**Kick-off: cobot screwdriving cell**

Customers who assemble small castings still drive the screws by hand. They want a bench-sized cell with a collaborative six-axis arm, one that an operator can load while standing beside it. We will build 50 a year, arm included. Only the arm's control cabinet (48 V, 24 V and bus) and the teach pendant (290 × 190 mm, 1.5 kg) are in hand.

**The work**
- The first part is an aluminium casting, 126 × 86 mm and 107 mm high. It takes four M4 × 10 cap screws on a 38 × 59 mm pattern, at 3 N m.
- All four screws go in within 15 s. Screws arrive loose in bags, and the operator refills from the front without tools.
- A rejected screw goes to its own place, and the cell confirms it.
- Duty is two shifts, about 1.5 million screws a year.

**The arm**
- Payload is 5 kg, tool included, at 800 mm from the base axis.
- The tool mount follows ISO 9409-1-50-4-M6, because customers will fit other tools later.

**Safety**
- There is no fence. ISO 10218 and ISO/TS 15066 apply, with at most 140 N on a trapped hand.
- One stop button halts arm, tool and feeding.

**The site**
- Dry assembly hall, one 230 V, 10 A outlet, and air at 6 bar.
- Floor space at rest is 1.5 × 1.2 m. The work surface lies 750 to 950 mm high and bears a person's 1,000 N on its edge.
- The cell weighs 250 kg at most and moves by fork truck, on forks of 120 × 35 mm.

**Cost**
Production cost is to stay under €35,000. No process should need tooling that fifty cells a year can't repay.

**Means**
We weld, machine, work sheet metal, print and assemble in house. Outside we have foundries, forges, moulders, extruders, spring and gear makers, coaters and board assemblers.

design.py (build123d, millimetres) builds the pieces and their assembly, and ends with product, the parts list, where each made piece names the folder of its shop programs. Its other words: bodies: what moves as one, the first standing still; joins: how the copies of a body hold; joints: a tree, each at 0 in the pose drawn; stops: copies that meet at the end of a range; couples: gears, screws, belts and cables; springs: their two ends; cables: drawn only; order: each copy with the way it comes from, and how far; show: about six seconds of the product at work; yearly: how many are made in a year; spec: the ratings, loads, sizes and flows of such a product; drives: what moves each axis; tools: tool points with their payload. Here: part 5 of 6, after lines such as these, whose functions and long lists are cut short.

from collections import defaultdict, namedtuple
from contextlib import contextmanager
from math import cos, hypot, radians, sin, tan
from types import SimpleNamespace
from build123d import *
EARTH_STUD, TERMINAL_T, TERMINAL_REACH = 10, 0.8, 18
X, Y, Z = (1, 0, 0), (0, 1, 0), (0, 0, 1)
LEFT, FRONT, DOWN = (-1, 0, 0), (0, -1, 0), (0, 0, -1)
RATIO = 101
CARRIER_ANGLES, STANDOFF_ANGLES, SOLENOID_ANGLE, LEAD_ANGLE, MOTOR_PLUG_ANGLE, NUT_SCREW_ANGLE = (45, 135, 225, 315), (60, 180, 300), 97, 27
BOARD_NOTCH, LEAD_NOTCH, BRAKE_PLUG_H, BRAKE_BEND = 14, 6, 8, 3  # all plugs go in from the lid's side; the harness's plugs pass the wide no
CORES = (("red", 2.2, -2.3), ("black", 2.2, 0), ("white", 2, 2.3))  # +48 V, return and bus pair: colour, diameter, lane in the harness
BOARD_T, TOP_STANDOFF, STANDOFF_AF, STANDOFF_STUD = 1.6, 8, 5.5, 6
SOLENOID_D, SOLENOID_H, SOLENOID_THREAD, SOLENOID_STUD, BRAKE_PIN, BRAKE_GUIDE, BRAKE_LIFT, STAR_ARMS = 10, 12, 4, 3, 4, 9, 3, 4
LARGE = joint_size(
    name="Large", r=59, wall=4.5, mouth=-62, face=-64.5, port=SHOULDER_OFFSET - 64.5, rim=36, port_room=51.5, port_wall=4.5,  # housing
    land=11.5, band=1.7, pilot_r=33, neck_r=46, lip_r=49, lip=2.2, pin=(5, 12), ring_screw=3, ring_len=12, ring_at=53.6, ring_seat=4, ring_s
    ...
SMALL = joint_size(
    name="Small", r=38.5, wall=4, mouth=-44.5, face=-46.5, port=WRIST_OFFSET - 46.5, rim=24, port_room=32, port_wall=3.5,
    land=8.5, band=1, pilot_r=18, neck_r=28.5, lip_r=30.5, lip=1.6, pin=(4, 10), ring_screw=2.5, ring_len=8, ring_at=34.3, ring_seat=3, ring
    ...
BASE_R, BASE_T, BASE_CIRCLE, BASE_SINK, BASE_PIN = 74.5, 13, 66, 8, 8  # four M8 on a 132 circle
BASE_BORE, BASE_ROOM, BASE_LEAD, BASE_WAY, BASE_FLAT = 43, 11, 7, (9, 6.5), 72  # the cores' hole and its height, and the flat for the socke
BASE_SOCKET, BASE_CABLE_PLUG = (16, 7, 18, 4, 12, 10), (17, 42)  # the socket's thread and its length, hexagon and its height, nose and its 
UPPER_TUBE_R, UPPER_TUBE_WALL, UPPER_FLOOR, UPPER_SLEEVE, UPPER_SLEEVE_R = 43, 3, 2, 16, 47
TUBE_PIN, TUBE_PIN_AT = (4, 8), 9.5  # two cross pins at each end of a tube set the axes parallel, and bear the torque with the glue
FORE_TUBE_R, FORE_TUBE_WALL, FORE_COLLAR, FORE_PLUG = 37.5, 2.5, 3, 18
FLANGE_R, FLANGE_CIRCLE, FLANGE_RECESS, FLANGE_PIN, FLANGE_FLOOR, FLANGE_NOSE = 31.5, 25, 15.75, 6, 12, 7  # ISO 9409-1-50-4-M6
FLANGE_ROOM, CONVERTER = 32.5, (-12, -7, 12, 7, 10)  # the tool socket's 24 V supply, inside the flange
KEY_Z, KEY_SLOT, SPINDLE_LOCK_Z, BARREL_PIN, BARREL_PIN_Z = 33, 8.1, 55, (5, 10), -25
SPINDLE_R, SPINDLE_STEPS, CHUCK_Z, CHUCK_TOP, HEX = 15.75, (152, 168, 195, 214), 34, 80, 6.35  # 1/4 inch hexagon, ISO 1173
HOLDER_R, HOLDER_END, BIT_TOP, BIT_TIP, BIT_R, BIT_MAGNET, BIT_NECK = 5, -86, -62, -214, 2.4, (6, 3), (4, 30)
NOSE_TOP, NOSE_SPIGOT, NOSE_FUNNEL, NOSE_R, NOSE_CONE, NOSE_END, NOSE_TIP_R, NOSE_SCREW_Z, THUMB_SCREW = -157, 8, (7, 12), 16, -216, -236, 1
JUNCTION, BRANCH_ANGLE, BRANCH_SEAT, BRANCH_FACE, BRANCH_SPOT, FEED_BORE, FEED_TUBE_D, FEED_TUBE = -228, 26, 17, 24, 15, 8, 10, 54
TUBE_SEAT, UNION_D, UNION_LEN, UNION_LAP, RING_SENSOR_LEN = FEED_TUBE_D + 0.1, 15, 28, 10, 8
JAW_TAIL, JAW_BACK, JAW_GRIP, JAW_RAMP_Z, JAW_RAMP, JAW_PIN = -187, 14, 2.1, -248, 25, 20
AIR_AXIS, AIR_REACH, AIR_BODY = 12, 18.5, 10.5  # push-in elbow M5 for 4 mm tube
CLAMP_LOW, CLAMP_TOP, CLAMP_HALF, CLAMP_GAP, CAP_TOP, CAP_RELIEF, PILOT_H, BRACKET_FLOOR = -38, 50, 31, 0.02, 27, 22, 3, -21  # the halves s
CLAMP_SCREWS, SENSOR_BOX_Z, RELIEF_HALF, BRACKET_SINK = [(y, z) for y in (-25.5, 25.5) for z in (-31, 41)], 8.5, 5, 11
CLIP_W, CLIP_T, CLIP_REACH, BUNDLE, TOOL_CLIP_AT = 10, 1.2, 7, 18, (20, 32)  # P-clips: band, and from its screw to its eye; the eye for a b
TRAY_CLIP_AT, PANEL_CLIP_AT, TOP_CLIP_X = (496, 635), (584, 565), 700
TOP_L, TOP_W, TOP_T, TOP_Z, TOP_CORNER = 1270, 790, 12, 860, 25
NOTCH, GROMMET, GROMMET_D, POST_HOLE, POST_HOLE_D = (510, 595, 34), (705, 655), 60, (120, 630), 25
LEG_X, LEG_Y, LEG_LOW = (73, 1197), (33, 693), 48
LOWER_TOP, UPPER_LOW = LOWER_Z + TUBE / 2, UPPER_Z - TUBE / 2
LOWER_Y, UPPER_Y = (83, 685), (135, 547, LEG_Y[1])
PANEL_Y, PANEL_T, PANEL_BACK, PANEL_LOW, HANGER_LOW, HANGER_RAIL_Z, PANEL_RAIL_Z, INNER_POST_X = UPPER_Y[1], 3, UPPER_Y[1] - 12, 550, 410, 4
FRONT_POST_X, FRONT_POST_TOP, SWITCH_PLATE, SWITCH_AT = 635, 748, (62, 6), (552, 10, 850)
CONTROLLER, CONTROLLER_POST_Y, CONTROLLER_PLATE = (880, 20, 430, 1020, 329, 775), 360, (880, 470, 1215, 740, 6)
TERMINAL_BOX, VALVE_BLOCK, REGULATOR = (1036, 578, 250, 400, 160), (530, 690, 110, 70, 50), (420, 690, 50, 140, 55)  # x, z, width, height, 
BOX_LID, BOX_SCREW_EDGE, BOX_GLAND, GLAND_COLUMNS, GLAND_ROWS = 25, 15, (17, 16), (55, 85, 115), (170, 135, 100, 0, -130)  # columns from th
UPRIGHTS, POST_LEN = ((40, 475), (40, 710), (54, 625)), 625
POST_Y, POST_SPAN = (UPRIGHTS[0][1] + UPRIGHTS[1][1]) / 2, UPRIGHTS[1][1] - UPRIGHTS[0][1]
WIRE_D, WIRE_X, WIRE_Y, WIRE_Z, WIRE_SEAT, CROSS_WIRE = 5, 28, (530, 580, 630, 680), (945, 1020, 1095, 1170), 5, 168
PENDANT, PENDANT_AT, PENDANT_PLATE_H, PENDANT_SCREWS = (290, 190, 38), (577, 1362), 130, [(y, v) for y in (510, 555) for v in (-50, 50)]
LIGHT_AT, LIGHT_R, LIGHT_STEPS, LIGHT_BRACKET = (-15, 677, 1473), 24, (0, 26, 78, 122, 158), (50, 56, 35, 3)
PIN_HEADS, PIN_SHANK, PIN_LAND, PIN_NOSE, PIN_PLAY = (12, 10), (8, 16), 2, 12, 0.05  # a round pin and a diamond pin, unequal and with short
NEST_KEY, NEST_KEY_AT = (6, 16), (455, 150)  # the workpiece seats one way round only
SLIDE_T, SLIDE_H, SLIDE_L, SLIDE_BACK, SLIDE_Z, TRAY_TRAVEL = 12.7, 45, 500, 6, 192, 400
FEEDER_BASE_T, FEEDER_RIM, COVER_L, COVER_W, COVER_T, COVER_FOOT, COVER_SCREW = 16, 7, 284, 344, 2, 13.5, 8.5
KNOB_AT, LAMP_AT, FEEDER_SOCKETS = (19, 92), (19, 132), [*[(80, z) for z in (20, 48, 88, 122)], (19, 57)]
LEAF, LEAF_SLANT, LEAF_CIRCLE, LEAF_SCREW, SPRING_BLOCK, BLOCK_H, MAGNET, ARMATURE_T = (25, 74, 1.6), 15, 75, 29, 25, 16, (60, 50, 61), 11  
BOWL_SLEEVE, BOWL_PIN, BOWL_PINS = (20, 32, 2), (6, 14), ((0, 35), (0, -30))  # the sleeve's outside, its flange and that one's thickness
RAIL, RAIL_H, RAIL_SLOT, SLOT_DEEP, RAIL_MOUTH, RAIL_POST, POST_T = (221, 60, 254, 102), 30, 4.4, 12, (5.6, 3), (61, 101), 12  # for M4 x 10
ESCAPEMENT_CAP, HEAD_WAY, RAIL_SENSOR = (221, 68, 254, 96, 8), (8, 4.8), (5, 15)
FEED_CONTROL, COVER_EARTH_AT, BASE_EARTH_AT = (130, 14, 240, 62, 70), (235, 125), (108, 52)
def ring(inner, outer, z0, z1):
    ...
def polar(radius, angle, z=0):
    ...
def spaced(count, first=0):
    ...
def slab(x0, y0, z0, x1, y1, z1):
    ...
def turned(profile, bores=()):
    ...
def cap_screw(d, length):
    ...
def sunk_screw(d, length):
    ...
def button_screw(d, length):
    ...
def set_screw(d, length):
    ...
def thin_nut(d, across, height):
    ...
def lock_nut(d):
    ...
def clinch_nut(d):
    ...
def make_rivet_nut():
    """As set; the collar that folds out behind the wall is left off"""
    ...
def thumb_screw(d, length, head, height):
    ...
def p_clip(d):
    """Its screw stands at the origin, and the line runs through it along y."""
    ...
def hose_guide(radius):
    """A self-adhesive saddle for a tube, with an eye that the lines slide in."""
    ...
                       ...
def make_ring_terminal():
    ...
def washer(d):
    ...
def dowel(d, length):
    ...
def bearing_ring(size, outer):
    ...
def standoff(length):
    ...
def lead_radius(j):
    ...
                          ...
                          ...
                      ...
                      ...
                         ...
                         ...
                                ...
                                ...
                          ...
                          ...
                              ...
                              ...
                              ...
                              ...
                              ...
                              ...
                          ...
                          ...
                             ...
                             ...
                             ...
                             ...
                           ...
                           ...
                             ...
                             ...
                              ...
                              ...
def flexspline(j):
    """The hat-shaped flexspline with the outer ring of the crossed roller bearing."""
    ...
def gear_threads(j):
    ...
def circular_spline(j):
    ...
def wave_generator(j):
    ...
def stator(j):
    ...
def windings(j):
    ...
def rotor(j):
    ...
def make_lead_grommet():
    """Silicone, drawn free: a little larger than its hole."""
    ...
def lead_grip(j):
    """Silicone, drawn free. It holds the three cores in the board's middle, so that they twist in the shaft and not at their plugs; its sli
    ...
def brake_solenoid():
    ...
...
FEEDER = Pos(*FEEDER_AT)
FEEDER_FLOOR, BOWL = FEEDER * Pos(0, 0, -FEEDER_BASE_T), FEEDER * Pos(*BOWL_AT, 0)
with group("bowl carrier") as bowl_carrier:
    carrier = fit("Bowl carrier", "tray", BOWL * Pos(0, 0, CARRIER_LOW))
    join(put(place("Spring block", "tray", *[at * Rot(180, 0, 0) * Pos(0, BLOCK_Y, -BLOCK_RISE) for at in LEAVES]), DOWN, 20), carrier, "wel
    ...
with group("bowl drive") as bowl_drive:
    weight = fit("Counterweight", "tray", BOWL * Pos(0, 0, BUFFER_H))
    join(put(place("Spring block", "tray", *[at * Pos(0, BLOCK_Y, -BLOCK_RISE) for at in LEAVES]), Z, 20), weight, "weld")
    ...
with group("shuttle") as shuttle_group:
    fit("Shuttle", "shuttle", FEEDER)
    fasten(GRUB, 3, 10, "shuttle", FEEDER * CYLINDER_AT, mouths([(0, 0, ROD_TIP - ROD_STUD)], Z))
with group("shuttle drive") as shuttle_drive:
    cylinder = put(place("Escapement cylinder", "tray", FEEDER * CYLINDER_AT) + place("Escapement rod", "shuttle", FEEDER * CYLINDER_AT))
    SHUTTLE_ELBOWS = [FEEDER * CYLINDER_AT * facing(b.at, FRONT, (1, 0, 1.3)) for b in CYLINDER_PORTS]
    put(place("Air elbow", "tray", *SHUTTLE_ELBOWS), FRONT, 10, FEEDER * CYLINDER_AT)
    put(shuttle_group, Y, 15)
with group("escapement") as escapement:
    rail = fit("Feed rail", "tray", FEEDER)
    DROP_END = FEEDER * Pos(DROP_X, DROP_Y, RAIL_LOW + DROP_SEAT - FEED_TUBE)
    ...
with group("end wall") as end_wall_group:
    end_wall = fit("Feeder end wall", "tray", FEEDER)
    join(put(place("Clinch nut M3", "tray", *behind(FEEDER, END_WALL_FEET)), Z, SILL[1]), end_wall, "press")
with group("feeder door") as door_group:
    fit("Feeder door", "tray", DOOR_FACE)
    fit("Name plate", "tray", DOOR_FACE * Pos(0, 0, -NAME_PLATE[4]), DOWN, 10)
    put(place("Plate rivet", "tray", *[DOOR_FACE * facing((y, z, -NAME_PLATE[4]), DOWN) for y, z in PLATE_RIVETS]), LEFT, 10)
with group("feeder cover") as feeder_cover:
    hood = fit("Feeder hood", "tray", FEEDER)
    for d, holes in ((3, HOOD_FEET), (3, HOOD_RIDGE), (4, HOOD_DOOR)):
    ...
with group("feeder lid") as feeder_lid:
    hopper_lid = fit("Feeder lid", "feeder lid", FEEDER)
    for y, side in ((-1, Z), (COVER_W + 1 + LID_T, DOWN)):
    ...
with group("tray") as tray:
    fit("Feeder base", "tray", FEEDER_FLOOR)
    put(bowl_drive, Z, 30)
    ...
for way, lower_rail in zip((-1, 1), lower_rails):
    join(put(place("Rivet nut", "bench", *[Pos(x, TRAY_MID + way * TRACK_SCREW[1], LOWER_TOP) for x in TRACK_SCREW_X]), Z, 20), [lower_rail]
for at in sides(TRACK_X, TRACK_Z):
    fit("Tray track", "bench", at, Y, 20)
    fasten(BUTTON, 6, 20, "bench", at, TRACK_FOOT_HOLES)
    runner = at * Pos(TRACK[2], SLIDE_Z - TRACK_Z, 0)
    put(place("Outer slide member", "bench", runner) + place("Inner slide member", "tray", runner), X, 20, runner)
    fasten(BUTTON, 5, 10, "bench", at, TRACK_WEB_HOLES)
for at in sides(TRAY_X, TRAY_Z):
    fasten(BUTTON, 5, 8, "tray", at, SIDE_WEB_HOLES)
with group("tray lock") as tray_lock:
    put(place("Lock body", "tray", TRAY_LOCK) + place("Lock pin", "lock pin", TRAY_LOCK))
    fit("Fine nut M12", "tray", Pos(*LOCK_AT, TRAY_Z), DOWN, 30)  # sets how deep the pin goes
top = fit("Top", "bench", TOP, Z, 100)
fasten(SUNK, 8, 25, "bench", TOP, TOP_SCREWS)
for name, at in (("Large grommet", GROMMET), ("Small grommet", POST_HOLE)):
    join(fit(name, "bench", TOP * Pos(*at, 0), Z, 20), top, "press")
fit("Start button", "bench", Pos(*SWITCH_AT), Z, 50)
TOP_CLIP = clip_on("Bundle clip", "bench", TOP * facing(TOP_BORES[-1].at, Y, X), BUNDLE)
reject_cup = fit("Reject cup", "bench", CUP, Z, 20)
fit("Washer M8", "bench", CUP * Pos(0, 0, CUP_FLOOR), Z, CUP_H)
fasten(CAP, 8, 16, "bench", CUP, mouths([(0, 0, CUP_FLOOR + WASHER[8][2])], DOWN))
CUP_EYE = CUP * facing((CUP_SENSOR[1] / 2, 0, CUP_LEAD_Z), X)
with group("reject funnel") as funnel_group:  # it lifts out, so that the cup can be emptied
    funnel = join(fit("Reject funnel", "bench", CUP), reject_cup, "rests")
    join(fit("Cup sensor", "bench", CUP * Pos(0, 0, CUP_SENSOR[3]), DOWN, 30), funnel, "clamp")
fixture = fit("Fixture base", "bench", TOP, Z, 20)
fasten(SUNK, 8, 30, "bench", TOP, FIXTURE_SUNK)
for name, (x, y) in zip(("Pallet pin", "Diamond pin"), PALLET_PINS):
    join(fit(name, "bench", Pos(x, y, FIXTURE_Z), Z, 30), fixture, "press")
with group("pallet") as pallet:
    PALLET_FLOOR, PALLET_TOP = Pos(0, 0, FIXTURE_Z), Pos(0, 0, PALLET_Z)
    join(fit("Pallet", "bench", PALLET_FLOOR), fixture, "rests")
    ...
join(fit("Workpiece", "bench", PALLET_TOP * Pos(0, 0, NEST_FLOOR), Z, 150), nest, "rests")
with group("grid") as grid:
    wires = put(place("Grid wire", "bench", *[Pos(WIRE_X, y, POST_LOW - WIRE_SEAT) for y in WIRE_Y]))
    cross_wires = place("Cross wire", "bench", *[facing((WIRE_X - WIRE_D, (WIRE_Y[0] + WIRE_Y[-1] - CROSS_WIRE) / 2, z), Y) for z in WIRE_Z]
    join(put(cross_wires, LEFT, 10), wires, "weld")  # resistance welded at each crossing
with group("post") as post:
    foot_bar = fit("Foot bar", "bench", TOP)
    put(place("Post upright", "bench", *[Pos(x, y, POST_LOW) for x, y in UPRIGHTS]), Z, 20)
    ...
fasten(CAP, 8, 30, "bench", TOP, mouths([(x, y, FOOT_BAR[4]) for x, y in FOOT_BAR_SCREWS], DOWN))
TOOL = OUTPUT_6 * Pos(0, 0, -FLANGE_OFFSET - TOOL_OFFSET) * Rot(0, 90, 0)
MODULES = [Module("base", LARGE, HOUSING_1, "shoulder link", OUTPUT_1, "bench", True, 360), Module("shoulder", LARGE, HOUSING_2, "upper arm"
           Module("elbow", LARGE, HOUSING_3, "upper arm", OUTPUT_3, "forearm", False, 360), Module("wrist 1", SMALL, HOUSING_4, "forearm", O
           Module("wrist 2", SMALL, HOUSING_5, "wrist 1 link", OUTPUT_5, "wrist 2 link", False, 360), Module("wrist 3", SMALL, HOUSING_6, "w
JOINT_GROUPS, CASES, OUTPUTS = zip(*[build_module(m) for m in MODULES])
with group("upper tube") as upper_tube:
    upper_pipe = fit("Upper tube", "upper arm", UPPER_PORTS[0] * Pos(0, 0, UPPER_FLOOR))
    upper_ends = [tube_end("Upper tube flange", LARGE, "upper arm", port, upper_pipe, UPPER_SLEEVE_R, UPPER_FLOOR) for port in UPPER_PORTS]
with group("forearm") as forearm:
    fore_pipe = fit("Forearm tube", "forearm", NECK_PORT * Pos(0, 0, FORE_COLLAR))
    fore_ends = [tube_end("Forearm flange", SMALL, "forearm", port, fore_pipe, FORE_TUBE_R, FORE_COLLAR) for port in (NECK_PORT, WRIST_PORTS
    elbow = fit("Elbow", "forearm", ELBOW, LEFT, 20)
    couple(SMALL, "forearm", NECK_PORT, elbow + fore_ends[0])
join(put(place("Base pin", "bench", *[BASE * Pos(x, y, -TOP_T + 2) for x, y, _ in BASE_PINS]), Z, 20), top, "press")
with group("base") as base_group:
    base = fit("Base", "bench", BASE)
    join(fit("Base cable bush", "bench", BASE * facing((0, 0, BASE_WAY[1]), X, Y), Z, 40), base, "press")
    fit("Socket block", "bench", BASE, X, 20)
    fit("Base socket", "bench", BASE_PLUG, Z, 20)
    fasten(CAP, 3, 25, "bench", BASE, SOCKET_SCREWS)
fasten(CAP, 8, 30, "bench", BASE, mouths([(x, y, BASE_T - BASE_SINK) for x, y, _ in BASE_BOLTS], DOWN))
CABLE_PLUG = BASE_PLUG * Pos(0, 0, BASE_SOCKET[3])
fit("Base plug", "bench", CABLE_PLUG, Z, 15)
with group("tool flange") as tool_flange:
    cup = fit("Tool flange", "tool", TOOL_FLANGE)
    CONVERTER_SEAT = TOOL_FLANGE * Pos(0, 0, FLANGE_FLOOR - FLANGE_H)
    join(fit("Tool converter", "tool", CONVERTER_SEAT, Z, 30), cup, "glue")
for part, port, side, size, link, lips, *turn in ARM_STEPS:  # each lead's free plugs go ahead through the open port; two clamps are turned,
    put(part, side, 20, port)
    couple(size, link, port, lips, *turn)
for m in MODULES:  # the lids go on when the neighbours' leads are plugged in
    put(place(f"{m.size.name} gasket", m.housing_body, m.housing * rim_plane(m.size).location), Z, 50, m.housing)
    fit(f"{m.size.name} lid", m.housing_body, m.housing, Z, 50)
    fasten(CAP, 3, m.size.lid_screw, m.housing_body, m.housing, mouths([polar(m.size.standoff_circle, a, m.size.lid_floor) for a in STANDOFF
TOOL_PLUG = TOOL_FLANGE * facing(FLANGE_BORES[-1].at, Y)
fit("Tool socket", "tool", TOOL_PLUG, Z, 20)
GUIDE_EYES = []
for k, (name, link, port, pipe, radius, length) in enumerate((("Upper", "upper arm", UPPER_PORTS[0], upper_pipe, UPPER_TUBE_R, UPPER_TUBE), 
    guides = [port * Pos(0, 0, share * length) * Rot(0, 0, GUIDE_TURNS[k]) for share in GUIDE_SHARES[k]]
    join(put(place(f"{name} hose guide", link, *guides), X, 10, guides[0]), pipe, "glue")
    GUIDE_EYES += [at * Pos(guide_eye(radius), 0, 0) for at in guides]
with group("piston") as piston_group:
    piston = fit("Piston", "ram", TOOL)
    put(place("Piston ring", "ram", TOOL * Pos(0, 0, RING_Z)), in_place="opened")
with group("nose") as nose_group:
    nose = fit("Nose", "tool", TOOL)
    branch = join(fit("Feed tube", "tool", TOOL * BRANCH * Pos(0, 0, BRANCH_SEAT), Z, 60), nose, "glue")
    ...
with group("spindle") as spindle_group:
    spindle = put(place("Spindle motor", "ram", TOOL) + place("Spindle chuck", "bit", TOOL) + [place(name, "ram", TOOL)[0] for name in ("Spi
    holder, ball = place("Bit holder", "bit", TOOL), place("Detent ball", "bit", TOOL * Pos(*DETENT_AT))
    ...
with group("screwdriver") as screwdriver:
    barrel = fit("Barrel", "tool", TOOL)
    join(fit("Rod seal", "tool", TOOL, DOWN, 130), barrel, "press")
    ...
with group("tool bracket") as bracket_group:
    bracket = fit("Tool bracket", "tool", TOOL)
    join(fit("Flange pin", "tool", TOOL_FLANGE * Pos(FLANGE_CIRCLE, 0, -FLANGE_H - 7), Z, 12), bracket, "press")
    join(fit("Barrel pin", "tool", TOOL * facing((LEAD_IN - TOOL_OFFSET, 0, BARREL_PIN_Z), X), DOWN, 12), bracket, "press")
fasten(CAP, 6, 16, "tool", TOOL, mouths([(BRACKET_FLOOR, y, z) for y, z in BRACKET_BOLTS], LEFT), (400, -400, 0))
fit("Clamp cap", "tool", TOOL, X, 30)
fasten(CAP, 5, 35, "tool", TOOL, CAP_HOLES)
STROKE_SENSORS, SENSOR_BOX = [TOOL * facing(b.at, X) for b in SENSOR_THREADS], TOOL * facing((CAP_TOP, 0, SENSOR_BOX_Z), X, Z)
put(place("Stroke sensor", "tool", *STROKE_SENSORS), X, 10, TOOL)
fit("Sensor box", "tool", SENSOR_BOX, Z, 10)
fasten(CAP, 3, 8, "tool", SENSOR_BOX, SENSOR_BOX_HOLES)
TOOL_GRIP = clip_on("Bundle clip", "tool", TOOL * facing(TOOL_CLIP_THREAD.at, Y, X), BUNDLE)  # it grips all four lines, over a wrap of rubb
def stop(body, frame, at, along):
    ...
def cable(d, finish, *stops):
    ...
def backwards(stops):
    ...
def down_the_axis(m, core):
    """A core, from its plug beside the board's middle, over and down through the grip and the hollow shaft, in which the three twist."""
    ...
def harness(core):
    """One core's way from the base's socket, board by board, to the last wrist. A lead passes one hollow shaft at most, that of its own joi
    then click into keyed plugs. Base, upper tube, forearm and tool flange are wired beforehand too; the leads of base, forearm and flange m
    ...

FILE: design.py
def joint_leads(m):
    """The motor's three phases and the brake's two leads: up through their notches, and over into their plugs in a bow that lets these be pulled."""
    j, link, leads = m.size, m.housing_body, []
    top, bend, row = j.board_z + BOARD_T, 3 * j.phase_lead, m.housing * Rot(0, 0, MOTOR_PLUG_ANGLE)
    for colour, pin, a in zip(("orange", "yellow", "brown"), (-1, 0, 1), spaced(3, 180)):
        riser, crown = m.housing * Rot(0, 0, LEAD_ANGLE) * Pos(*polar(0.6 * j.phase_lead, a)), top + j.motor_plug_h
        leads.append(cable(j.phase_lead, f"{colour} rubber",
                           *[stop(link, riser, (r, 0, z), Z) for r, z in ((lead_radius(j), j.deck + j.winding), (lead_radius(j), j.carrier_top + 1), (j.notch_at, j.board_z - 1), (j.notch_at, crown - bend))],
                           stop(link, row, (j.motor_plug_at + 1.3 * (pin - 1) * j.phase_lead, pin * j.motor_pitch + bend + 1, crown + bend), FRONT),
                           *[stop(link, row, (j.motor_plug_at, pin * j.motor_pitch, z), DOWN) for z in (crown, top)]))
    for colour, v in (("red", 1), ("black", -1)):
        way = (((j.solenoid_at + SOLENOID_D / 2 - 1, v, j.carrier_top + SOLENOID_H), Z), ((j.notch_at, v, j.board_z - 1), Z), ((j.notch_at, v, top + BRAKE_PLUG_H + 4), Z),
               ((j.notch_at - BRAKE_BEND, v, top + BRAKE_PLUG_H + 4 + BRAKE_BEND), LEFT), ((j.brake_plug_at, v, top + BRAKE_PLUG_H + 4), DOWN), ((j.brake_plug_at, v, top), DOWN))
        leads.append(cable(0.9, f"{colour} rubber", *[stop(link, m.housing * Rot(0, 0, SOLENOID_ANGLE), *at) for at in way]))
    return leads


def fixed(*stops):
    return [stop("bench", WORLD, at, along) for at, along in stops]


def bundle(lane, route, side=X):
    """One line of a bundle: it keeps its lane (u, v) about the route's middle."""
    side, stops = Vector(side), []
    for body, at, along in route:
        way = Vector(along).normalized()
        side = (side - way * side.dot(way)).normalized()
        stops.append([body, list(Vector(at) + side * lane[0] + way.cross(side) * lane[1]), list(way)])
    return stops


M1, M2, M3, M4, M5, M6 = MODULES
BOX_SIDE, RUN_Y = TERMINAL_BOX[0] - TERMINAL_BOX[2] / 2 - BOX_GLAND[1], [PANEL_BACK + column for column in GLAND_COLUMNS]
VALVE_BACK, VALVE_MID, VALVE_LOW = PANEL_BACK + VALVE_BLOCK[4], PANEL_BACK + VALVE_BLOCK[4] / 2, VALVE_BLOCK[1] - VALVE_BLOCK[3] / 2
AIR_MOUTH = (AIR_REACH - 3, 0, AIR_AXIS)
UNDER_TOP, CONTROLLER_PLUGS = UPPER_LOW - 8, CONTROLLER[5] - 18

ARM_ROUTE = [  # The tool's four lines. They slide in the guides; the loops at wrist, elbow and shoulder are 720, 430 and 900 long, and the last is laid as one full turn, without twist.
    stop("tool", TOOL_GRIP, (0, 0, 8), DOWN), stop("tool", TOOL_GRIP, (0, 0, -8), DOWN),
    stop("tool", WORLD, (752, 250, 1425), (0.82, 0.34, 0.48)), stop("tool", WORLD, (857, 322, 1408), (0.48, 0.56, -0.68)),
    stop("forearm", WORLD, (850, 374, 1303), (-0.6, 0.2, -0.78)), stop("forearm", WORLD, (725, 383, 1267), (-0.94, 0.06, 0.34)),
    stop("forearm", GUIDE_EYES[3], (0, 0, 6), DOWN), stop("forearm", GUIDE_EYES[2], (0, 0, -6), DOWN),
    stop("forearm", WORLD, (685, 648, 1346), (0.9, 0.4, -0.18)), stop("upper arm", WORLD, (746, 731, 1270), (-0.16, 0.64, -0.76)),
    stop("upper arm", GUIDE_EYES[1], (0, 0, 6), DOWN), stop("upper arm", GUIDE_EYES[0], (0, 0, -6), DOWN),
    stop("shoulder link", WORLD, (722, 826, 974), (0.04, 0.46, -0.88)),
    *fixed(((753, 904, 886), (0.5, 0.8, -0.36)), ((833, 987, 909), (0.62, 0.36, 0.68)), ((873, 979, 1005), (0, -0.5, 0.88)), ((833, 889, 1064), (-0.6, -0.8, 0)), ((746, 813, 982), (-0.44, -0.24, -0.86))),
    stop("bench", TOP_CLIP, (0, 0, -8), Z), stop("bench", TOP_CLIP, (0, 0, 30), Z)]
TRAY_ROUTE = [  # The feeder's six lines. The loop between the two clips is 700 long; with the tray out, they are 500 apart.
    stop("tray", FEEDER, (HOSE_EXIT[0], COVER_W / 2, HOSE_EXIT[1]), Y), stop("tray", FEEDER, (HOSE_EXIT[0], COVER_W, HOSE_EXIT[1] - 3), (0, 1, -0.27)), stop("tray", TRAY_CLIP, (0, 0, -5), Z), stop("tray", TRAY_CLIP, (0, 0, 8), Z),
    *fixed(((574, 788, 218), (0.72, 0.48, 0.5)), ((685, 765, 334), (0.32, -0.68, 0.66)), ((665, 632, 415), (-0.44, -0.78, 0.44))), stop("bench", PANEL_CLIP, (0, 0, 12), DOWN), stop("bench", PANEL_CLIP, (0, 0, -8), DOWN)]
DROP_ROUTE = [  # The feed hose inside the feeder: it dips below the counterweight and rises into the drop.
    stop("tray", FEEDER, (255, 235, 19), (-0.07, -1, -0.28)), stop("tray", FEEDER, (249, 165, 7), (-0.1, -1, 0.06)), stop("tray", FEEDER, (242, 103, 33), (-0.1, -0.7, 0.7)),
    stop("tray", DROP_END, (0, 0, UNION_LAP - UNION_LEN), Z), stop("tray", DROP_END, (0, 0, 0), Z)]


def along_the_arm(*lane):
    return bundle(lane, ARM_ROUTE, heading(TOOL, (-0.9, -0.4, 0)))


def through_the_panel(dx, dz):
    return fixed(*[((CABLE_PORT.at[0] + dx, PANEL_BACK + dy, CABLE_PORT.at[1] + dz), Y) for dy in (-20, 15)])


def into_the_box(row, column):
    return fixed(*[((x, RUN_Y[column], TERMINAL_BOX[1] + GLAND_ROWS[row]), X) for x in (BOX_SIDE - 15, BOX_SIDE)])


def controller_lead(d, finish, x, lane, row, column):
    """From the back of the torque controller, through the panel and down to the terminal box."""
    drop = ((CABLE_PORT.at[0] + lane[0] + 25, RUN_Y[column] - 15, (CABLE_PORT.at[1] + TERMINAL_BOX[1] + GLAND_ROWS[row]) / 2), DOWN)
    return cable(d, finish, *fixed(((CONTROLLER[0] + x, CONTROLLER[4], CONTROLLER_PLUGS), Y)), *through_the_panel(*lane), *fixed(drop), *into_the_box(row, column))


def panel_lead(d, finish, x, y, z, rise=0):
    """From the back of what sits in the feeder's front, along that wall to the feeder control."""
    lane, side, lid = FEED_CONTROL[1] + 5, FEED_CONTROL[0], FEED_CONTROL[4]
    end = ((side, lane, z), X) if z < lid else ((side + (z + rise - lid) / 2 + 5, lane + 3, lid), DOWN)
    return cable(d, finish, *[stop("tray", FEEDER, at, along) for at, along in (((x, y, z), Y), ((x + 14, lane, z), X), ((side - 12, lane, z + rise), X), end)])


CABLES = [
    *[run for core in range(len(CORES)) for run in harness(core)],
    *[cable(d, f"{colour} rubber", *down_the_axis(M6, core), stop("tool", CONVERTER_SEAT, (0, lane, CONVERTER[4]), DOWN)) for core, (colour, d, lane) in enumerate(CORES[:2])],
    cable(2.5, "black rubber", stop("tool", TOOL_PLUG, (0, 0, CONVERTER[3] - SMALL.port_r), Z), stop("tool", TOOL_PLUG, (0, 0, -4), Z)),
    *[lead for m in MODULES for lead in joint_leads(m)],
    cable(BASE_LEAD, "black rubber", stop("bench", CABLE_PLUG, (0, 0, BASE_CABLE_PLUG[1]), Z),
          *fixed(((GROMMET[0] - 4, GROMMET[1] + 26, TOP_Z + 22), FRONT), ((GROMMET[0], RUN_Y[2], TOP_Z - 8), DOWN), ((GROMMET[0], RUN_Y[2] + 8, UNDER_TOP), DOWN),
                 ((GROMMET[0] + 20, RUN_Y[2] + 12, TERMINAL_BOX[1] + 90), DOWN)), *into_the_box(3, 2)),
    cable(4, "black rubber", stop("tool", SENSOR_BOX, (-13, -11, 18), FRONT), stop("tool", TOOL, (47, 38, 2), (0, 0.7, 0.7)), *along_the_arm(-6.3, -1), *fixed(((TOP_CLIP_X + 90, LEG_Y[1] + 30, TERMINAL_BOX[1] + GLAND_ROWS[1] + 15), (0.6, -0.7, -0.3))), *into_the_box(1, 2)),
    *[cable(2.5, "black rubber", stop("tool", at, (0, 0, 14), Z), stop("tool", TOOL, (CAP_TOP + 30, 0, SENSOR_BOX_Z + s * 22), (0, 0, -s)), stop("tool", SENSOR_BOX, (s * 12, 0, 22), DOWN))
      for at, s in zip(STROKE_SENSORS, (1, -1))],
    cable(2.5, "black rubber", stop("tool", TOOL_UNION, (0, UNION_D / 2 + 3, UNION_LEN - 6), Y), stop("tool", TOOL, (CAP_TOP + 39, 30, CLAMP_LOW - 12), Z), stop("tool", SENSOR_BOX, (-13, -11, 8), Y)),
    cable(7, "black rubber", stop("ram", TOOL, (8, SPINDLE_R - 4, SPINDLE_STEPS[-1] - 9), (1, 1, -1)), stop("ram", TOOL, (14, 50, SPINDLE_STEPS[0] - 20), (-0.15, 0.3, -1)),
          stop("tool", TOOL, (5, 84, 20), DOWN), stop("tool", TOOL, (19, 65, -4), (0.6, -0.8, 0)), *along_the_arm(0, -5.2),
          *fixed(((CABLE_PORT.at[0] - 40, LEG_Y[1] + 20, CABLE_PORT.at[1] - 12), (0.4, -1, 0))), *backwards(through_the_panel(-7, 4)), *fixed(((CONTROLLER[0] + 20, CONTROLLER[4], CONTROLLER_PLUGS), FRONT))),
    cable(4, "blue plastic", stop("tool", AIR_ELBOW, AIR_MOUTH, X), stop("tool", TOOL, (CAP_TOP - 6, 41, -30), Z), *along_the_arm(6.3, -1), *fixed(((VALVE_BLOCK[0] + 30, VALVE_BACK, VALVE_BLOCK[1]), FRONT))),
    # The feed hose, 10 x 8, lies in bends of R 80 or more, which leave its bore open to a screw's head.
    cable(FEED_TUBE_D, "clear", stop("tool", TOOL * BRANCH, (0, 0, BRANCH_SEAT + FEED_TUBE), Z), stop("tool", TOOL_UNION, (0, 0, UNION_LEN), Z), *along_the_arm(0, 3.8),
          *fixed(((707, 738, 727), (-0.2, -0.9, -0.4)), ((640, 600, 680), (-0.5, -0.7, -0.5))), *backwards(bundle((0, 3.8), TRAY_ROUTE)[1:]), *DROP_ROUTE),
    *[cable(4, "blue plastic", stop("tray", at, AIR_MOUTH, X), *[stop("tray", FEEDER, *way) for way in ways], *bundle(lane, TRAY_ROUTE), *fixed(((VALVE_BLOCK[0] + x, VALVE_MID, VALVE_LOW), Z)))
      for at, ways, lane, x in ((SHUTTLE_ELBOWS[0], (((276, 56, 160), (0, 0.2, -1)), ((276, 115, 40), Y)), (6.6, 0.3), 45), (SHUTTLE_ELBOWS[1], (((276, 89, 160), (0, 0.2, -1)), ((274, 135, 50), Y)), (5.3, -4.3), 30),
                                (BLAST_ELBOW, (), (-6.6, 0.3), 15))],
    cable(2.5, "black rubber", stop("tray", RAIL_EYE, (0, 0, RAIL_SENSOR[1] - RAIL_SENSOR_THREAD.thread), Z), stop("tray", RAIL_EYE, (8, 0, RAIL_SENSOR[1] - RAIL_SENSOR_THREAD.thread + 8), X),
          stop("tray", FEEDER, (268, 110, 175), DOWN), *bundle((-5, -4.8), TRAY_ROUTE), *fixed(((PANEL_CLIP_AT[0] + 70, RUN_Y[0], PANEL_CLIP_AT[1] + 85), X)), *into_the_box(2, 0)),
    cable(2.5, "#9acd32 rubber", stop("bench", FRAME_EARTH, (TERMINAL_REACH - 4, 0, 2.2), X), *fixed(((PANEL_EARTH.at[0], RUN_Y[2] - 30, PANEL_LOW - 60), (0, 0.7, -0.7))), *into_the_box(4, 2)),
    *[cable(2.5, "#9acd32 rubber", stop(body, at, (TERMINAL_REACH - 4, 0, 2.2), X), end)  # protective earth, 1.5 mm2
      for body, at, end in (("tray", COVER_EARTH, stop("tray", FEEDER, (COVER_EARTH_AT[0], FEED_CONTROL[1] + 8, FEED_CONTROL[4]), DOWN)),
                            ("tray", BASE_EARTH, stop("tray", FEEDER, (FEED_CONTROL[0], FEED_CONTROL[1] + 8, 8), X)))],
    cable(5, "grey rubber", stop("tray", FEEDER, (FEED_CONTROL[2], FEED_CONTROL[1] + 14, 60), X), stop("tray", FEEDER, (274, RAIL_POST[0] + 4, 64), Y), stop("tray", GLAND, (0, 0, -30), Z), stop("tray", GLAND, (0, 0, GLAND_H + 2), Z),
          *bundle((0, -6.2), TRAY_ROUTE)[2:], *fixed(((PANEL_CLIP_AT[0] + 70, PANEL_BACK + 20, PANEL_CLIP_AT[1] + 85), X)), *into_the_box(4, 0)),
    *[panel_lead(2.5, "grey rubber", x, 8, z) for x, z in FEEDER_SOCKETS],
    *[panel_lead(1.2, f"{colour} rubber", KNOB_AT[0], 10, KNOB_AT[1] + dz, 8) for colour, dz in (("red", 3), ("yellow", 0), ("black", -3))],
    *[panel_lead(1.2, f"{colour} rubber", LAMP_AT[0], 10, LAMP_AT[1] + dz) for colour, dz in (("red", 2), ("black", -2))],
    cable(4, "grey rubber", stop("tray", FEEDER, (FEED_CONTROL[0] + 20, FEED_CONTROL[3], 62), Y), stop("tray", BOWL, (10, -MAGNET[1] / 2, WEIGHT_TOP + 20), Y)),
    cable(6, "blue plastic", *fixed(((REGULATOR[0] + REGULATOR[2] / 2, VALVE_MID, REGULATOR[1]), X), ((VALVE_BLOCK[0] - VALVE_BLOCK[2] / 2, VALVE_MID, REGULATOR[1]), X))),
    cable(4, "grey rubber", *fixed(((REGULATOR[0] + REGULATOR[2] / 2, VALVE_MID, REGULATOR[1] + 47), X), ((VALVE_BLOCK[0] + 90, RUN_Y[1], REGULATOR[1] + 47), X)), *into_the_box(1, 1)),  # to the dump valve
    cable(5, "grey rubber", *fixed(((VALVE_BLOCK[0] + VALVE_BLOCK[2] / 2, VALVE_MID, VALVE_BLOCK[1]), X)), *into_the_box(1, 0)),
    controller_lead(6, "grey rubber", 45, (-4, -7), 4, 1),  # mains
    controller_lead(4, "yellow rubber", 70, (4, -8), 3, 0),  # both channels of the safe torque off
    controller_lead(5, "black rubber", 95, (8, 0), 2, 1),  # start, reset, ready, torque passed and torque failed
    cable(4, "black rubber", *fixed(((SWITCH_AT[0], SWITCH_AT[1] + 16, SWITCH_AT[2]), DOWN), ((SWITCH_AT[0], UPPER_Y[0] - 30, UNDER_TOP), Y)), *through_the_panel(2, 10),
          *fixed(((CABLE_PORT.at[0] + 30, RUN_Y[2] - 14, TERMINAL_BOX[1] + GLAND_ROWS[1] + 15), DOWN)), *into_the_box(2, 2)),
    cable(3, "black rubber", stop("bench", CUP_EYE, (0, 0, 0), Z), stop("bench", CUP_EYE, (0, 0, 40), Z), *fixed(((POST_HOLE[0], POST_HOLE[1] - 70, TOP_Z + 30), (0, 1, -0.2)), ((POST_HOLE[0] + 5, POST_HOLE[1] - 3, TOP_Z - 6), DOWN),
                                                                       ((POST_HOLE[0] + 80, POST_HOLE[1] - 3, UNDER_TOP), X), ((GROMMET[0], RUN_Y[0], TERMINAL_BOX[1] + GLAND_ROWS[0]), X)), *into_the_box(0, 0)),
    *[cable(d, "black rubber", *start, *fixed(((UPRIGHTS[2][0] + 34, POST_HOLE[1] + dy, PENDANT_AT[1] - 200), DOWN), ((UPRIGHTS[2][0] + 34, POST_HOLE[1] + dy, TOP_Z + 120), DOWN),
                                           ((POST_HOLE[0] - 3, POST_HOLE[1] + dy, TOP_Z - 6), DOWN), ((POST_HOLE[0] + 80, POST_HOLE[1] + dy + 10, UNDER_TOP - 8), X),
                                           ((GROMMET[0], POST_HOLE[1] + 2 * dy, TERMINAL_BOX[1] + GLAND_ROWS[0]), X)), *into_the_box(0, column))
      for d, dy, column, start in ((7, -3, 1, [stop("bench", PENDANT_BACK, (20, -PENDANT_PLATE_H / 2 - 18, 0), DOWN)]),
                              (4, 5, 2, [stop("bench", LIGHT, (0, 0, 0), DOWN), stop("bench", LIGHT, (0, -30, -10), FRONT), *fixed(((WIRE_X, POST_Y, LIGHT_AT[2] - 10), X))]))],
]


def copies(name, piece):
    return [at * piece for at in PLACES[name]]


if __name__ == "__main__":
    assembly = Compound(children=[
        *copies("Leg", make_leg()),  # Leg
        *copies("Side rail", make_side_rail()),  # Side rail
        *copies("Foot pad", make_foot_pad()),  # Foot pad
        *copies("Top pad", make_top_pad()),  # Top pad
        *copies("Front rail", make_front_rail()),  # Front rail
        *copies("Back rail", make_back_rail()),  # Back rail
        *copies("Upper rail", make_upper_rail()),  # Upper rail
        *copies("Robot pad", make_robot_pad()),  # Robot pad
        *copies("Pad rib", make_pad_rib()),  # Pad rib
        *copies("Fork pocket", make_fork_pocket()),  # Fork pocket
        *copies("Hanger", make_hanger()),  # Hanger
        *copies("Hanger rail", make_hanger_rail()),  # Hanger rail
        *copies("Inner post", make_inner_post()),  # Inner post
        *copies("Side post", make_side_post()),  # Side post
        *copies("Panel rail", make_panel_rail()),  # Panel rail
        *copies("Left panel", make_left_panel()),  # Left panel
        *copies("Right panel", make_right_panel()),  # Right panel
        *copies("Controller plate", make_controller_plate()),  # Controller plate
        *copies("Front post", make_front_post()),  # Front post
        *copies("Anchor lug", make_anchor_lug()),  # Anchor lug
        *copies("Levelling foot", make_levelling_foot()),  # Levelling foot
        *copies("Lock nut", thin_nut(12, 18, 6)),  # Lock nut
        *copies("Terminal box", make_terminal_box()),  # Terminal box
        *copies("Valve block", wall_unit(VALVE_BLOCK)),  # Valve block
        *copies("Filter regulator", wall_unit(REGULATOR)),  # Filter regulator
        *copies("Panel grommet", grommet(CABLE_PORT.d, PANEL_T)),  # Panel grommet
        *copies("Earth stud", make_earth_stud()),  # Earth stud
        *copies("Ring terminal", make_ring_terminal()),  # Ring terminal
        *copies("Lock nut M4", lock_nut(4)),  # Lock nut M4
        *copies("Controller case", make_controller_case()),  # Controller case
        *copies("Controller fascia", make_controller_fascia()),  # Controller fascia
        *copies("Controller display", slab(*DISPLAY)),  # Controller display
        *copies("Switch plate", make_switch_plate()),  # Switch plate
        *copies("Switch arm", make_switch_arm()),  # Switch arm
        *copies("Bowl carrier", make_bowl_carrier()),  # Bowl carrier
        *copies("Spring block", make_spring_block()),  # Spring block
        *copies("Bowl", make_bowl()),  # Bowl
        *copies("Armature", make_armature()),  # Armature
        *copies("Bowl sleeve", make_bowl_sleeve()),  # Bowl sleeve
        *copies("Bowl pin", dowel(*BOWL_PIN)),  # Bowl pin
        *copies("Counterweight", make_counterweight()),  # Counterweight
        *copies("Feeder magnet", make_feeder_magnet()),  # Feeder magnet
        *copies("Buffer", make_buffer()),  # Buffer
        *copies("Leaf spring", make_leaf_spring()),  # Leaf spring
        *copies("Leaf clamp", make_leaf_clamp()),  # Leaf clamp
        *copies("Escapement cylinder", make_escapement_cylinder()),  # Escapement cylinder
        *copies("Escapement rod", make_escapement_rod()),  # Escapement rod
        *copies("Air elbow", make_air_elbow()),  # Air elbow
        *copies("Shuttle", make_shuttle()),  # Shuttle
        *copies("Feed rail", make_feed_rail()),  # Feed rail
        *copies("Feed tube", make_feed_tube()),  # Feed tube
        *copies("Hose union", make_hose_union()),  # Hose union
        *copies("Escapement cap", make_escapement_cap()),  # Escapement cap
        *copies("Rail sensor", proximity_switch(RAIL_SENSOR[0], RAIL_SENSOR_THREAD.thread, RAIL_SENSOR[1])),  # Rail sensor
        *copies("Feeder end wall", make_feeder_end_wall()),  # Feeder end wall
        *copies("Clinch nut M3", clinch_nut(3)),  # Clinch nut M3
        *copies("Feeder hood", make_feeder_hood()),  # Feeder hood
        *copies("Clinch nut M4", clinch_nut(4)),  # Clinch nut M4
        *copies("Feeder front", make_feeder_front()),  # Feeder front
        *copies("Feeder rear", make_feeder_rear()),  # Feeder rear
        *copies("Feeder grommet", grommet(HOSE_PORT.d, COVER_T)),  # Feeder grommet
        *copies("Cable gland", make_cable_gland()),  # Cable gland
        *copies("Fine nut M12", thin_nut(12, 18, 6)),  # Fine nut M12
        *copies("Control strip", make_control_strip()),  # Control strip
        *copies("Speed knob", make_speed_knob()),  # Speed knob
        *copies("Pilot lamp", make_pilot_lamp()),  # Pilot lamp
        *copies("Edge trim", make_edge_trim()),  # Edge trim
        *copies("Feeder socket", socket(10, 8, 14, 8)),  # Feeder socket
        *copies("Panel nut", thin_nut(10, 16, 5)),  # Panel nut
        *copies("Feeder door", make_feeder_door()),  # Feeder door
        *copies("Name plate", make_name_plate()),  # Name plate
        *copies("Plate rivet", make_plate_rivet()),  # Plate rivet
        *copies("Feeder lid", make_feeder_lid()),  # Feeder lid
        *copies("Lid cheek", make_lid_cheek()),  # Lid cheek
        *copies("Fixed hinge leaf", hinge_leaf(False)),  # Fixed hinge leaf
        *copies("Moving hinge leaf", hinge_leaf(True)),  # Moving hinge leaf
        *copies("Washer M3", washer(3)),  # Washer M3
        *copies("Lock nut M3", lock_nut(3)),  # Lock nut M3
        *copies("Feeder base", make_feeder_base()),  # Feeder base
        *copies("Rail post", make_rail_post()),  # Rail post
        *copies("Feeder control", make_feeder_control()),  # Feeder control
        *copies("Tray", make_tray()),  # Tray
        *copies("Tray side", make_tray_side()),  # Tray side
        *copies("Rivet nut", make_rivet_nut()),  # Rivet nut
        *copies("Tray track", make_tray_track()),  # Tray track
        *copies("Outer slide member", slide_member(True)),  # Outer slide member
        *copies("Inner slide member", slide_member(False)),  # Inner slide member
        *copies("Lock body", make_lock_body()),  # Lock body
        *copies("Lock pin", make_lock_pin()),  # Lock pin
        *copies("Top", make_top()),  # Top
        *copies("Large grommet", grommet(GROMMET_D, TOP_T)),  # Large grommet
        *copies("Small grommet", grommet(POST_HOLE_D, TOP_T)),  # Small grommet
        *copies("Start button", make_start_button()),  # Start button
        *copies("Reject cup", make_reject_cup()),  # Reject cup
        *copies("Washer M8", washer(8)),  # Washer M8
        *copies("Reject funnel", make_reject_funnel()),  # Reject funnel
        *copies("Cup sensor", make_cup_sensor()),  # Cup sensor
        *copies("Fixture base", make_fixture_base()),  # Fixture base
        *copies("Pallet pin", pallet_pin(PIN_HEADS[0])),  # Pallet pin

        *copies("Diamond pin", pallet_pin(PIN_HEADS[1], True)),  # Diamond pin
        *copies("Nest key", dowel(*NEST_KEY)),  # Nest key
        *copies("Nest plunger", make_nest_plunger()),  # Nest plunger
        *copies("Pallet", make_pallet()),  # Pallet
        *copies("Near block", make_near_block()),  # Near block
        *copies("Far block", make_far_block()),  # Far block
        *copies("Nest", make_nest()),  # Nest
        *copies("Handle", make_handle()),  # Handle
        *copies("Workpiece", make_workpiece()),  # Workpiece
        *copies("Grid wire", make_grid_wire()),  # Grid wire
        *copies("Cross wire", make_cross_wire()),  # Cross wire
        *copies("Foot bar", make_foot_bar()),  # Foot bar
        *copies("Post upright", make_post_upright()),  # Post upright
        *copies("Slot nut M6", slot_nut(6)),  # Slot nut M6
        *copies("Slot nut M5", slot_nut(5)),  # Slot nut M5
        *copies("Head plate", make_head_plate()),  # Head plate
        *copies("Post eye", make_post_eye()),  # Post eye
        *copies("Joining plate", make_joining_plate()),  # Joining plate
        *copies("Pendant plate", make_pendant_plate()),  # Pendant plate
        *copies("Light bracket", make_light_bracket()),  # Light bracket
        *copies("Light base", light_section(0)),  # Light base
        *copies("Green light", light_section(1)),  # Green light
        *copies("Amber light", light_section(2)),  # Amber light
        *copies("Red light", light_section(3)),  # Red light
        *copies("Pendant case", make_pendant_case()),  # Pendant case
        *copies("Pendant screen", slab(*SCREEN)),  # Pendant screen
        *copies("Stop button", make_stop_button()),  # Stop button
        *copies("Large drive board", make_large_drive_board()),  # Large drive board
        *copies("Large optical reader", reader(LARGE)),  # Large optical reader
        *copies("Large magnetic reader", reader(LARGE)),  # Large magnetic reader
        *copies("Large housing", make_large_housing()),  # Large housing
        *copies("Large stator", stator(LARGE)),  # Large stator
        *copies("Large windings", windings(LARGE)),  # Large windings
        *copies("Large rotor", rotor(LARGE)),  # Large rotor
        *copies("Large motor shaft", make_large_motor_shaft()),  # Large motor shaft
        *copies("Large seal holder", make_large_seal_holder()),  # Large seal holder
        *copies("Large shaft seal", shaft_seal(LARGE)),  # Large shaft seal
        *copies("Large flexspline", flexspline(LARGE)),  # Large flexspline
        *copies("Large circular spline", circular_spline(LARGE)),  # Large circular spline
        *copies("Large wave generator", wave_generator(LARGE)),  # Large wave generator
        *copies("Large front bearing inner", bearing_ring(LARGE.front, False)),  # Large front bearing inner
        *copies("Large front bearing outer", bearing_ring(LARGE.front, True)),  # Large front bearing outer
        *copies("Large slide ring", make_large_slide_ring()),  # Large slide ring
        *copies("Large output flange", make_large_output_flange()),  # Large output flange
        *copies("Large coupling pin", dowel(*LARGE.pin)),  # Large coupling pin
        *copies("Large V clamp", make_large_v_clamp()),  # Large V clamp
        *copies("Large cable tube", make_large_cable_tube()),  # Large cable tube
        *copies("Large rear bearing inner", bearing_ring(LARGE.rear, False)),  # Large rear bearing inner
        *copies("Large rear bearing outer", bearing_ring(LARGE.rear, True)),  # Large rear bearing outer
        *copies("Large carrier", make_large_carrier()),  # Large carrier
        *copies("Large preload washer", preload_washer(LARGE)),  # Large preload washer
        *copies("Large brake block", make_large_brake_block()),  # Large brake block
        *copies("Lead grommet", make_lead_grommet()),  # Lead grommet
        *copies("Brake bush", make_brake_bush()),  # Brake bush
        *copies("Large lead grip", lead_grip(LARGE)),  # Large lead grip
        *copies("Small lead grip", lead_grip(SMALL)),  # Small lead grip
        *copies("Large brake solenoid", plain_solenoid()),  # Large brake solenoid
        *copies("Large brake pin", brake_pin()),  # Large brake pin
        *copies("Brake solenoid", brake_solenoid()),  # Brake solenoid
        *copies("Brake pin", brake_pin()),  # Brake pin
        *copies("Large standoff", standoff(LARGE.standoff)),  # Large standoff
        *copies("Large brake star", make_large_brake_star()),  # Large brake star
        *copies("Large wave washer", clutch_washer(LARGE)),  # Large wave washer
        *copies("Large star nut", make_large_star_nut()),  # Large star nut
        *copies("Large code disc", code_disc(LARGE)),  # Large code disc
        *copies("Large magnet ring", magnet_ring(LARGE)),  # Large magnet ring
        *copies("Lid standoff", standoff(TOP_STANDOFF)),  # Lid standoff
        *copies("Large gasket", make_large_gasket()),  # Large gasket
        *copies("Large lid", make_large_lid()),  # Large lid
        *copies("Small drive board", make_small_drive_board()),  # Small drive board
        *copies("Small optical reader", reader(SMALL)),  # Small optical reader
        *copies("Small magnetic reader", reader(SMALL)),  # Small magnetic reader
        *copies("Small housing", make_small_housing()),  # Small housing
        *copies("Small stator", stator(SMALL)),  # Small stator
        *copies("Small windings", windings(SMALL)),  # Small windings
        *copies("Small rotor", rotor(SMALL)),  # Small rotor
        *copies("Small motor shaft", make_small_motor_shaft()),  # Small motor shaft
        *copies("Small seal holder", make_small_seal_holder()),  # Small seal holder
        *copies("Small shaft seal", shaft_seal(SMALL)),  # Small shaft seal
        *copies("Small flexspline", flexspline(SMALL)),  # Small flexspline
        *copies("Small circular spline", circular_spline(SMALL)),  # Small circular spline
        *copies("Small wave generator", wave_generator(SMALL)),  # Small wave generator
        *copies("Small front bearing inner", bearing_ring(SMALL.front, False)),  # Small front bearing inner
        *copies("Small front bearing outer", bearing_ring(SMALL.front, True)),  # Small front bearing outer
        *copies("Small slide ring", make_small_slide_ring()),  # Small slide ring
        *copies("Small output flange", make_small_output_flange()),  # Small output flange
        *copies("Small coupling pin", dowel(*SMALL.pin)),  # Small coupling pin
        *copies("Small V clamp", make_small_v_clamp()),  # Small V clamp
        *copies("Small cable tube", make_small_cable_tube()),  # Small cable tube
        *copies("Small rear bearing inner", bearing_ring(SMALL.rear, False)),  # Small rear bearing inner
        *copies("Small rear bearing outer", bearing_ring(SMALL.rear, True)),  # Small rear bearing outer
        *copies("Small carrier", make_small_carrier()),  # Small carrier
        *copies("Small preload washer", preload_washer(SMALL)),  # Small preload washer
        *copies("Small brake block", make_small_brake_block()),  # Small brake block
        *copies("Small standoff", standoff(SMALL.standoff)),  # Small standoff
        *copies("Small brake star", make_small_brake_star()),  # Small brake star
        *copies("Small wave washer", clutch_washer(SMALL)),  # Small wave washer
        *copies("Small star nut", make_small_star_nut()),  # Small star nut
        *copies("Small code disc", code_disc(SMALL)),  # Small code disc
        *copies("Small magnet ring", magnet_ring(SMALL)),  # Small magnet ring
        *copies("Small gasket", make_small_gasket()),  # Small gasket
        *copies("Small lid", make_small_lid()),  # Small lid
        *copies("Upper tube", make_upper_tube()),  # Upper tube
        *copies("Upper tube flange", make_upper_tube_flange()),  # Upper tube flange
        *copies("Forearm tube", make_forearm_tube()),  # Forearm tube
        *copies("Forearm flange", make_forearm_flange()),  # Forearm flange
        *copies("Tube pin", dowel(*TUBE_PIN)),  # Tube pin
        *copies("Elbow", make_elbow()),  # Elbow
        *copies("Small flat ring", flat_ring(SMALL)),  # Small flat ring
        *copies("Base pin", dowel(BASE_PIN, 16)),  # Base pin
        *copies("Base", make_base()),  # Base
        *copies("Base cable bush", make_base_cable_bush()),  # Base cable bush
        *copies("Socket block", make_socket_block()),  # Socket block
        *copies("Base socket", make_base_socket()),  # Base socket
        *copies("Base plug", make_base_plug()),  # Base plug
        *copies("Tool flange", make_tool_flange()),  # Tool flange
        *copies("Tool converter", make_tool_converter()),  # Tool converter
        *copies("Large flat ring", flat_ring(LARGE)),  # Large flat ring
        *copies("Tool socket", socket(8, 5, 10, 10)),  # Tool socket
        *copies("Piston", make_piston()),  # Piston
        *copies("Piston ring", make_piston_ring()),  # Piston ring
        *copies("Nose", make_nose()),  # Nose
        *copies("Jaw spring", make_jaw_spring()),  # Jaw spring
        *copies("Jaw", make_jaw()),  # Jaw
        *copies("Jaw pin", dowel(3, JAW_PIN)),  # Jaw pin
        *copies("Spindle motor", make_spindle_motor()),  # Spindle motor
        *copies("Spindle chuck", make_spindle_chuck()),  # Spindle chuck
        *copies("Spindle neck", spindle_section(0, SPINDLE_R)),  # Spindle neck
        *copies("Spindle collar", spindle_section(1, SPINDLE_R + 1)),  # Spindle collar
        *copies("Spindle plug", spindle_section(2, SPINDLE_R - 1)),  # Spindle plug
        *copies("Bit holder", make_bit_holder()),  # Bit holder
        *copies("Bit magnet", turned(ring(0, BIT_MAGNET[0] / 2, 0, BIT_MAGNET[1]))),  # Bit magnet
        *copies("Detent ball", make_detent_ball()),  # Detent ball
        *copies("Detent band", make_detent_band()),  # Detent band
        *copies("Bit", make_bit()),  # Bit
        *copies("Barrel", make_barrel()),  # Barrel
        *copies("Rod seal", make_rod_seal()),  # Rod seal
        *copies("Spindle adapter", make_spindle_adapter()),  # Spindle adapter
        *copies("Ram key", make_ram_key()),  # Ram key
        *copies("Ram bumper", make_ram_bumper()),  # Ram bumper
        *copies("Return spring", make_return_spring()),  # Return spring
        *copies("Spring seat", make_spring_seat()),  # Spring seat
        *copies("Thumb screw", thumb_screw(*THUMB_SCREW)),  # Thumb screw
        *copies("Barrel pin", dowel(*BARREL_PIN)),  # Barrel pin
        *copies("Bundle clip", p_clip(BUNDLE)),  # Bundle clip
        *copies("Upper hose guide", hose_guide(UPPER_TUBE_R)),  # Upper hose guide
        *copies("Forearm hose guide", hose_guide(FORE_TUBE_R)),  # Forearm hose guide
        *copies("Ring sensor", make_ring_sensor()),  # Ring sensor
        *copies("Flange pin", dowel(FLANGE_PIN, 14)),  # Flange pin
        *copies("Tool bracket", make_tool_bracket()),  # Tool bracket
        *copies("Clamp cap", make_clamp_cap()),  # Clamp cap
        *copies("Stroke sensor", proximity_switch(8, CAP_TOP - CAP_RELIEF, 19)),  # Stroke sensor
        *copies("Sensor box", make_sensor_box()),  # Sensor box
        *copies("Button screw M3x5", button_screw(3, 5)),  # Button screw M3x5
        *copies("Button screw M3x10", button_screw(3, 10)),  # Button screw M3x10
        *copies("Button screw M4x6", button_screw(4, 6)),  # Button screw M4x6
        *copies("Button screw M4x8", button_screw(4, 8)),  # Button screw M4x8
        *copies("Button screw M4x10", button_screw(4, 10)),  # Button screw M4x10
        *copies("Button screw M4x12", button_screw(4, 12)),  # Button screw M4x12
        *copies("Button screw M5x8", button_screw(5, 8)),  # Button screw M5x8
        *copies("Button screw M5x10", button_screw(5, 10)),  # Button screw M5x10
        *copies("Button screw M5x12", button_screw(5, 12)),  # Button screw M5x12
        *copies("Button screw M5x20", button_screw(5, 20)),  # Button screw M5x20
        *copies("Button screw M6x16", button_screw(6, 16)),  # Button screw M6x16
        *copies("Button screw M6x20", button_screw(6, 20)),  # Button screw M6x20
        *copies("Cap screw M2x12", cap_screw(2, 12)),  # Cap screw M2x12
        *copies("Cap screw M2.5x8", cap_screw(2.5, 8)),  # Cap screw M2.5x8
        *copies("Cap screw M2.5x12", cap_screw(2.5, 12)),  # Cap screw M2.5x12
        *copies("Cap screw M3x8", cap_screw(3, 8)),  # Cap screw M3x8
        *copies("Cap screw M3x12", cap_screw(3, 12)),  # Cap screw M3x12
        *copies("Cap screw M3x16", cap_screw(3, 16)),  # Cap screw M3x16
        *copies("Cap screw M3x18", cap_screw(3, 18)),  # Cap screw M3x18
        *copies("Cap screw M3x20", cap_screw(3, 20)),  # Cap screw M3x20
        *copies("Cap screw M3x25", cap_screw(3, 25)),  # Cap screw M3x25
        *copies("Cap screw M3x50", cap_screw(3, 50)),  # Cap screw M3x50
        *copies("Cap screw M4x8", cap_screw(4, 8)),  # Cap screw M4x8
        *copies("Cap screw M4x10", cap_screw(4, 10)),  # Cap screw M4x10
        *copies("Cap screw M4x12", cap_screw(4, 12)),  # Cap screw M4x12
        *copies("Cap screw M4x20", cap_screw(4, 20)),  # Cap screw M4x20
        *copies("Cap screw M4x30", cap_screw(4, 30)),  # Cap screw M4x30
        *copies("Cap screw M5x35", cap_screw(5, 35)),  # Cap screw M5x35
        *copies("Cap screw M6x16", cap_screw(6, 16)),  # Cap screw M6x16
        *copies("Cap screw M6x45", cap_screw(6, 45)),  # Cap screw M6x45
        *copies("Cap screw M8x16", cap_screw(8, 16)),  # Cap screw M8x16
        *copies("Cap screw M8x25", cap_screw(8, 25)),  # Cap screw M8x25
        *copies("Cap screw M8x30", cap_screw(8, 30)),  # Cap screw M8x30
        *copies("Cap screw M10x35", cap_screw(10, 35)),  # Cap screw M10x35
        *copies("Countersunk screw M3x10", sunk_screw(3, 10)),  # Countersunk screw M3x10
        *copies("Countersunk screw M3x20", sunk_screw(3, 20)),  # Countersunk screw M3x20
        *copies("Countersunk screw M5x16", sunk_screw(5, 16)),  # Countersunk screw M5x16
        *copies("Countersunk screw M5x25", sunk_screw(5, 25)),  # Countersunk screw M5x25
        *copies("Countersunk screw M6x20", sunk_screw(6, 20)),  # Countersunk screw M6x20
        *copies("Countersunk screw M6x25", sunk_screw(6, 25)),  # Countersunk screw M6x25
        *copies("Countersunk screw M8x25", sunk_screw(8, 25)),  # Countersunk screw M8x25
        *copies("Countersunk screw M8x30", sunk_screw(8, 30)),  # Countersunk screw M8x30
        *copies("Countersunk screw M8x35", sunk_screw(8, 35)),  # Countersunk screw M8x35
        *copies("Set screw M2.5x4", set_screw(2.5, 4)),  # Set screw M2.5x4
        *copies("Set screw M3x4", set_screw(3, 4)),  # Set screw M3x4
        *copies("Set screw M3x5", set_screw(3, 5)),  # Set screw M3x5
        *copies("Set screw M3x10", set_screw(3, 10)),  # Set screw M3x10
        *copies("Set screw M4x3", set_screw(4, 3)),  # Set screw M4x3
    ])


# ================================================================ what each piece is
def made(material, finish, *names, **more):
    return {name: {"folder": name.lower().replace(" ", "_"), "material": material, "finish": finish, **more} for name in names}


def bought(name, what, material=None, finish=None, grams=None, threads=None, **more):
    return {name: {k: v for k, v in dict(bought=what, material=material, finish=finish, grams=grams, threads=threads, **more).items() if v}}


def threads_of(bores, male=False):
    return [{"male": male, "d": b.tap, "pitch": b.pitch, "from": list(b.at), "to": list(Vector(b.at) + Vector(b.along) * b.thread)} for b in bores]


def thread(male, d, pitch, z0, z1, at=(0, 0)):
    return [{"male": male, "d": d, "pitch": pitch, "from": [*at, z0], "to": [*at, z1]}]


ALUMINIUM, STEEL, SHEET, STAINLESS = "aluminium 6061-T6", "mild steel S235", "steel DC01", "stainless steel 304"
FRAME_BLUE, JOINT_GREY, LID_BLUE, COVER_WHITE, BLACK = "#3a5096 paint", "#6b6d70 paint", "#a9cfe0 plastic", "#e4e4e2 paint", "#202022 paint"


def standoff_entry(name, length):
    return bought(name, f"brass spacer pillar M3 x {length}, with stud and thread", "brass", "brass", 0.22 * length,
                  thread(True, 3, 0.5, -0.75, -STANDOFF_STUD) + thread(False, 3, 0.5, length, length - STANDOFF_STUD))


def joint_pieces(j, motor, motor_grams, gear_grams, front, rear):
    n, gear = j.name, f"strain wave reducer, open hat type {j.frame}, {2 * j.gear_r} x {j.gear_len}, {RATIO} to 1, {j.gear_mean} N m mean, with sealed crossed roller bearing"
    pieces = {**made("aluminium A356", JOINT_GREY, f"{n} housing", inside="aluminium"), **made("PA12", LID_BLUE, f"{n} lid"), **made("foam", "black rubber", f"{n} gasket"),
              **made("aluminium 7075-T6", "aluminium", f"{n} output flange", f"{n} carrier", f"{n} V clamp"), **made(ALUMINIUM, "aluminium", f"{n} cable tube", f"{n} seal holder", f"{n} brake block"),
              **made("PTFE", "white plastic", f"{n} slide ring"),
              **made("steel C45", "bright steel", f"{n} motor shaft", threads=thread(True, j.nut_thread, j.nut_pitch, j.disc_z, j.nut_z - 0.5)),
              **made("stainless steel 303", "stainless steel", f"{n} star nut", threads=thread(False, j.nut_thread, j.nut_pitch, 0, j.nut_h)),
              **made("spring steel", "bright steel", f"{n} brake star"), **made("FR4", "green", f"{n} drive board"), **standoff_entry(f"{n} standoff", j.standoff)}
    for part, grams, material, finish in zip(("stator", "windings", "rotor"), motor_grams, ("electrical steel", "copper", "steel"), ("dark steel", "copper", "bright steel")):
        pieces |= bought(f"{n} {part}", motor, material, finish, grams)
    for part, grams in zip(("flexspline", "circular spline", "wave generator"), gear_grams):
        pieces |= bought(f"{n} {part}", gear, "steel", "bright steel", grams, threads_of(gear_threads(j)) if part == "circular spline" else None)
    for side in ("inner", "outer"):  # with rubber seals on both sides: the front one keeps the grease out of the hollow shaft
        for end, (bore, outside, width), (series, grams) in (("front", j.front, front), ("rear", j.rear, rear)):
            pieces |= bought(f"{n} {end} bearing {side}", f"sealed ball bearing {series}-2RS, {bore} x {outside} x {width}", "steel", "bright steel", grams / 2)
    bore, outside, sheet, _, push = j.preload
    return (pieces | bought(f"{n} wave washer", f"wave spring washer {j.nut_thread} x {2 * j.nut_r - 2} x {j.wave_t}, {j.waves} waves, {j.wave_load} N", "spring steel", "bright steel", 0.17 * j.nut_r * j.wave_t, flexible=True)
            | bought(f"{n} preload washer", f"wave spring washer for bearing {rear[0]}, {outside} x {bore} x {sheet}, {push} N", "spring steel", "bright steel", 0.06 * outside * sheet, flexible=True)
            | bought(f"{n} shaft seal", "rotary shaft seal {} x {} x {}, single lip, NBR".format(*j.seal), "rubber NBR", "black rubber", j.seal[1] / 16)
            | bought(f"{n} lead grip", f"slit grommet for three cores, hole {2 * (j.tube_r - j.tube_wall):g} x {BOARD_T}, silicone", "silicone", "black rubber", j.tube_r ** 2 / 70)
            | bought(f"{n} coupling pin", "ISO2338 {}x{}".format(*j.pin))
            | bought(f"{n} code disc", f"optical encoder disc {2 * j.disc_r} mm, bore {j.disc_bore}, 1024 lines", "glass", "clear", j.disc_r / 6)
            | bought(f"{n} magnet ring", f"magnetic encoder ring, bore {2 * j.tube_r:g}, absolute track", "ferrite", "black plastic", j.tube_r / 3)
            | bought(f"{n} optical reader", "reflective optical encoder head, 3 channels, 3.3 V", "plastic", "black plastic", 0.3)
            | bought(f"{n} magnetic reader", "off-axis magnetic encoder head, absolute, 3.3 V", "plastic", "black plastic", 0.3)
            | bought(f"{n} flat ring", f"flat sealing ring for a land of {2 * j.band_r:g} x {j.land}, NBR", "rubber NBR", "black rubber", j.r / 14))


SPINDLE, PENDANT_UNIT, STACK_LIGHT = "brushless screwdriving gear motor 48 V 420 W, 4 N m, 1000 rpm, with torque transducer", "teach pendant, 12 inch resistive touch screen, two-channel stop button, 24 V 12 W", "stack light 48 mm, three colours, 24 V 3 W"
TORQUE_UNIT, SLIDE_UNIT = "torque controller for the spindle, 230 V 500 W, fused and earthed, with two-channel safe torque off and 24 V signals, in its own case", f"telescopic ball slide {SLIDE_H} x {SLIDE_L}, tapped M5, with end stops, 45 kg"
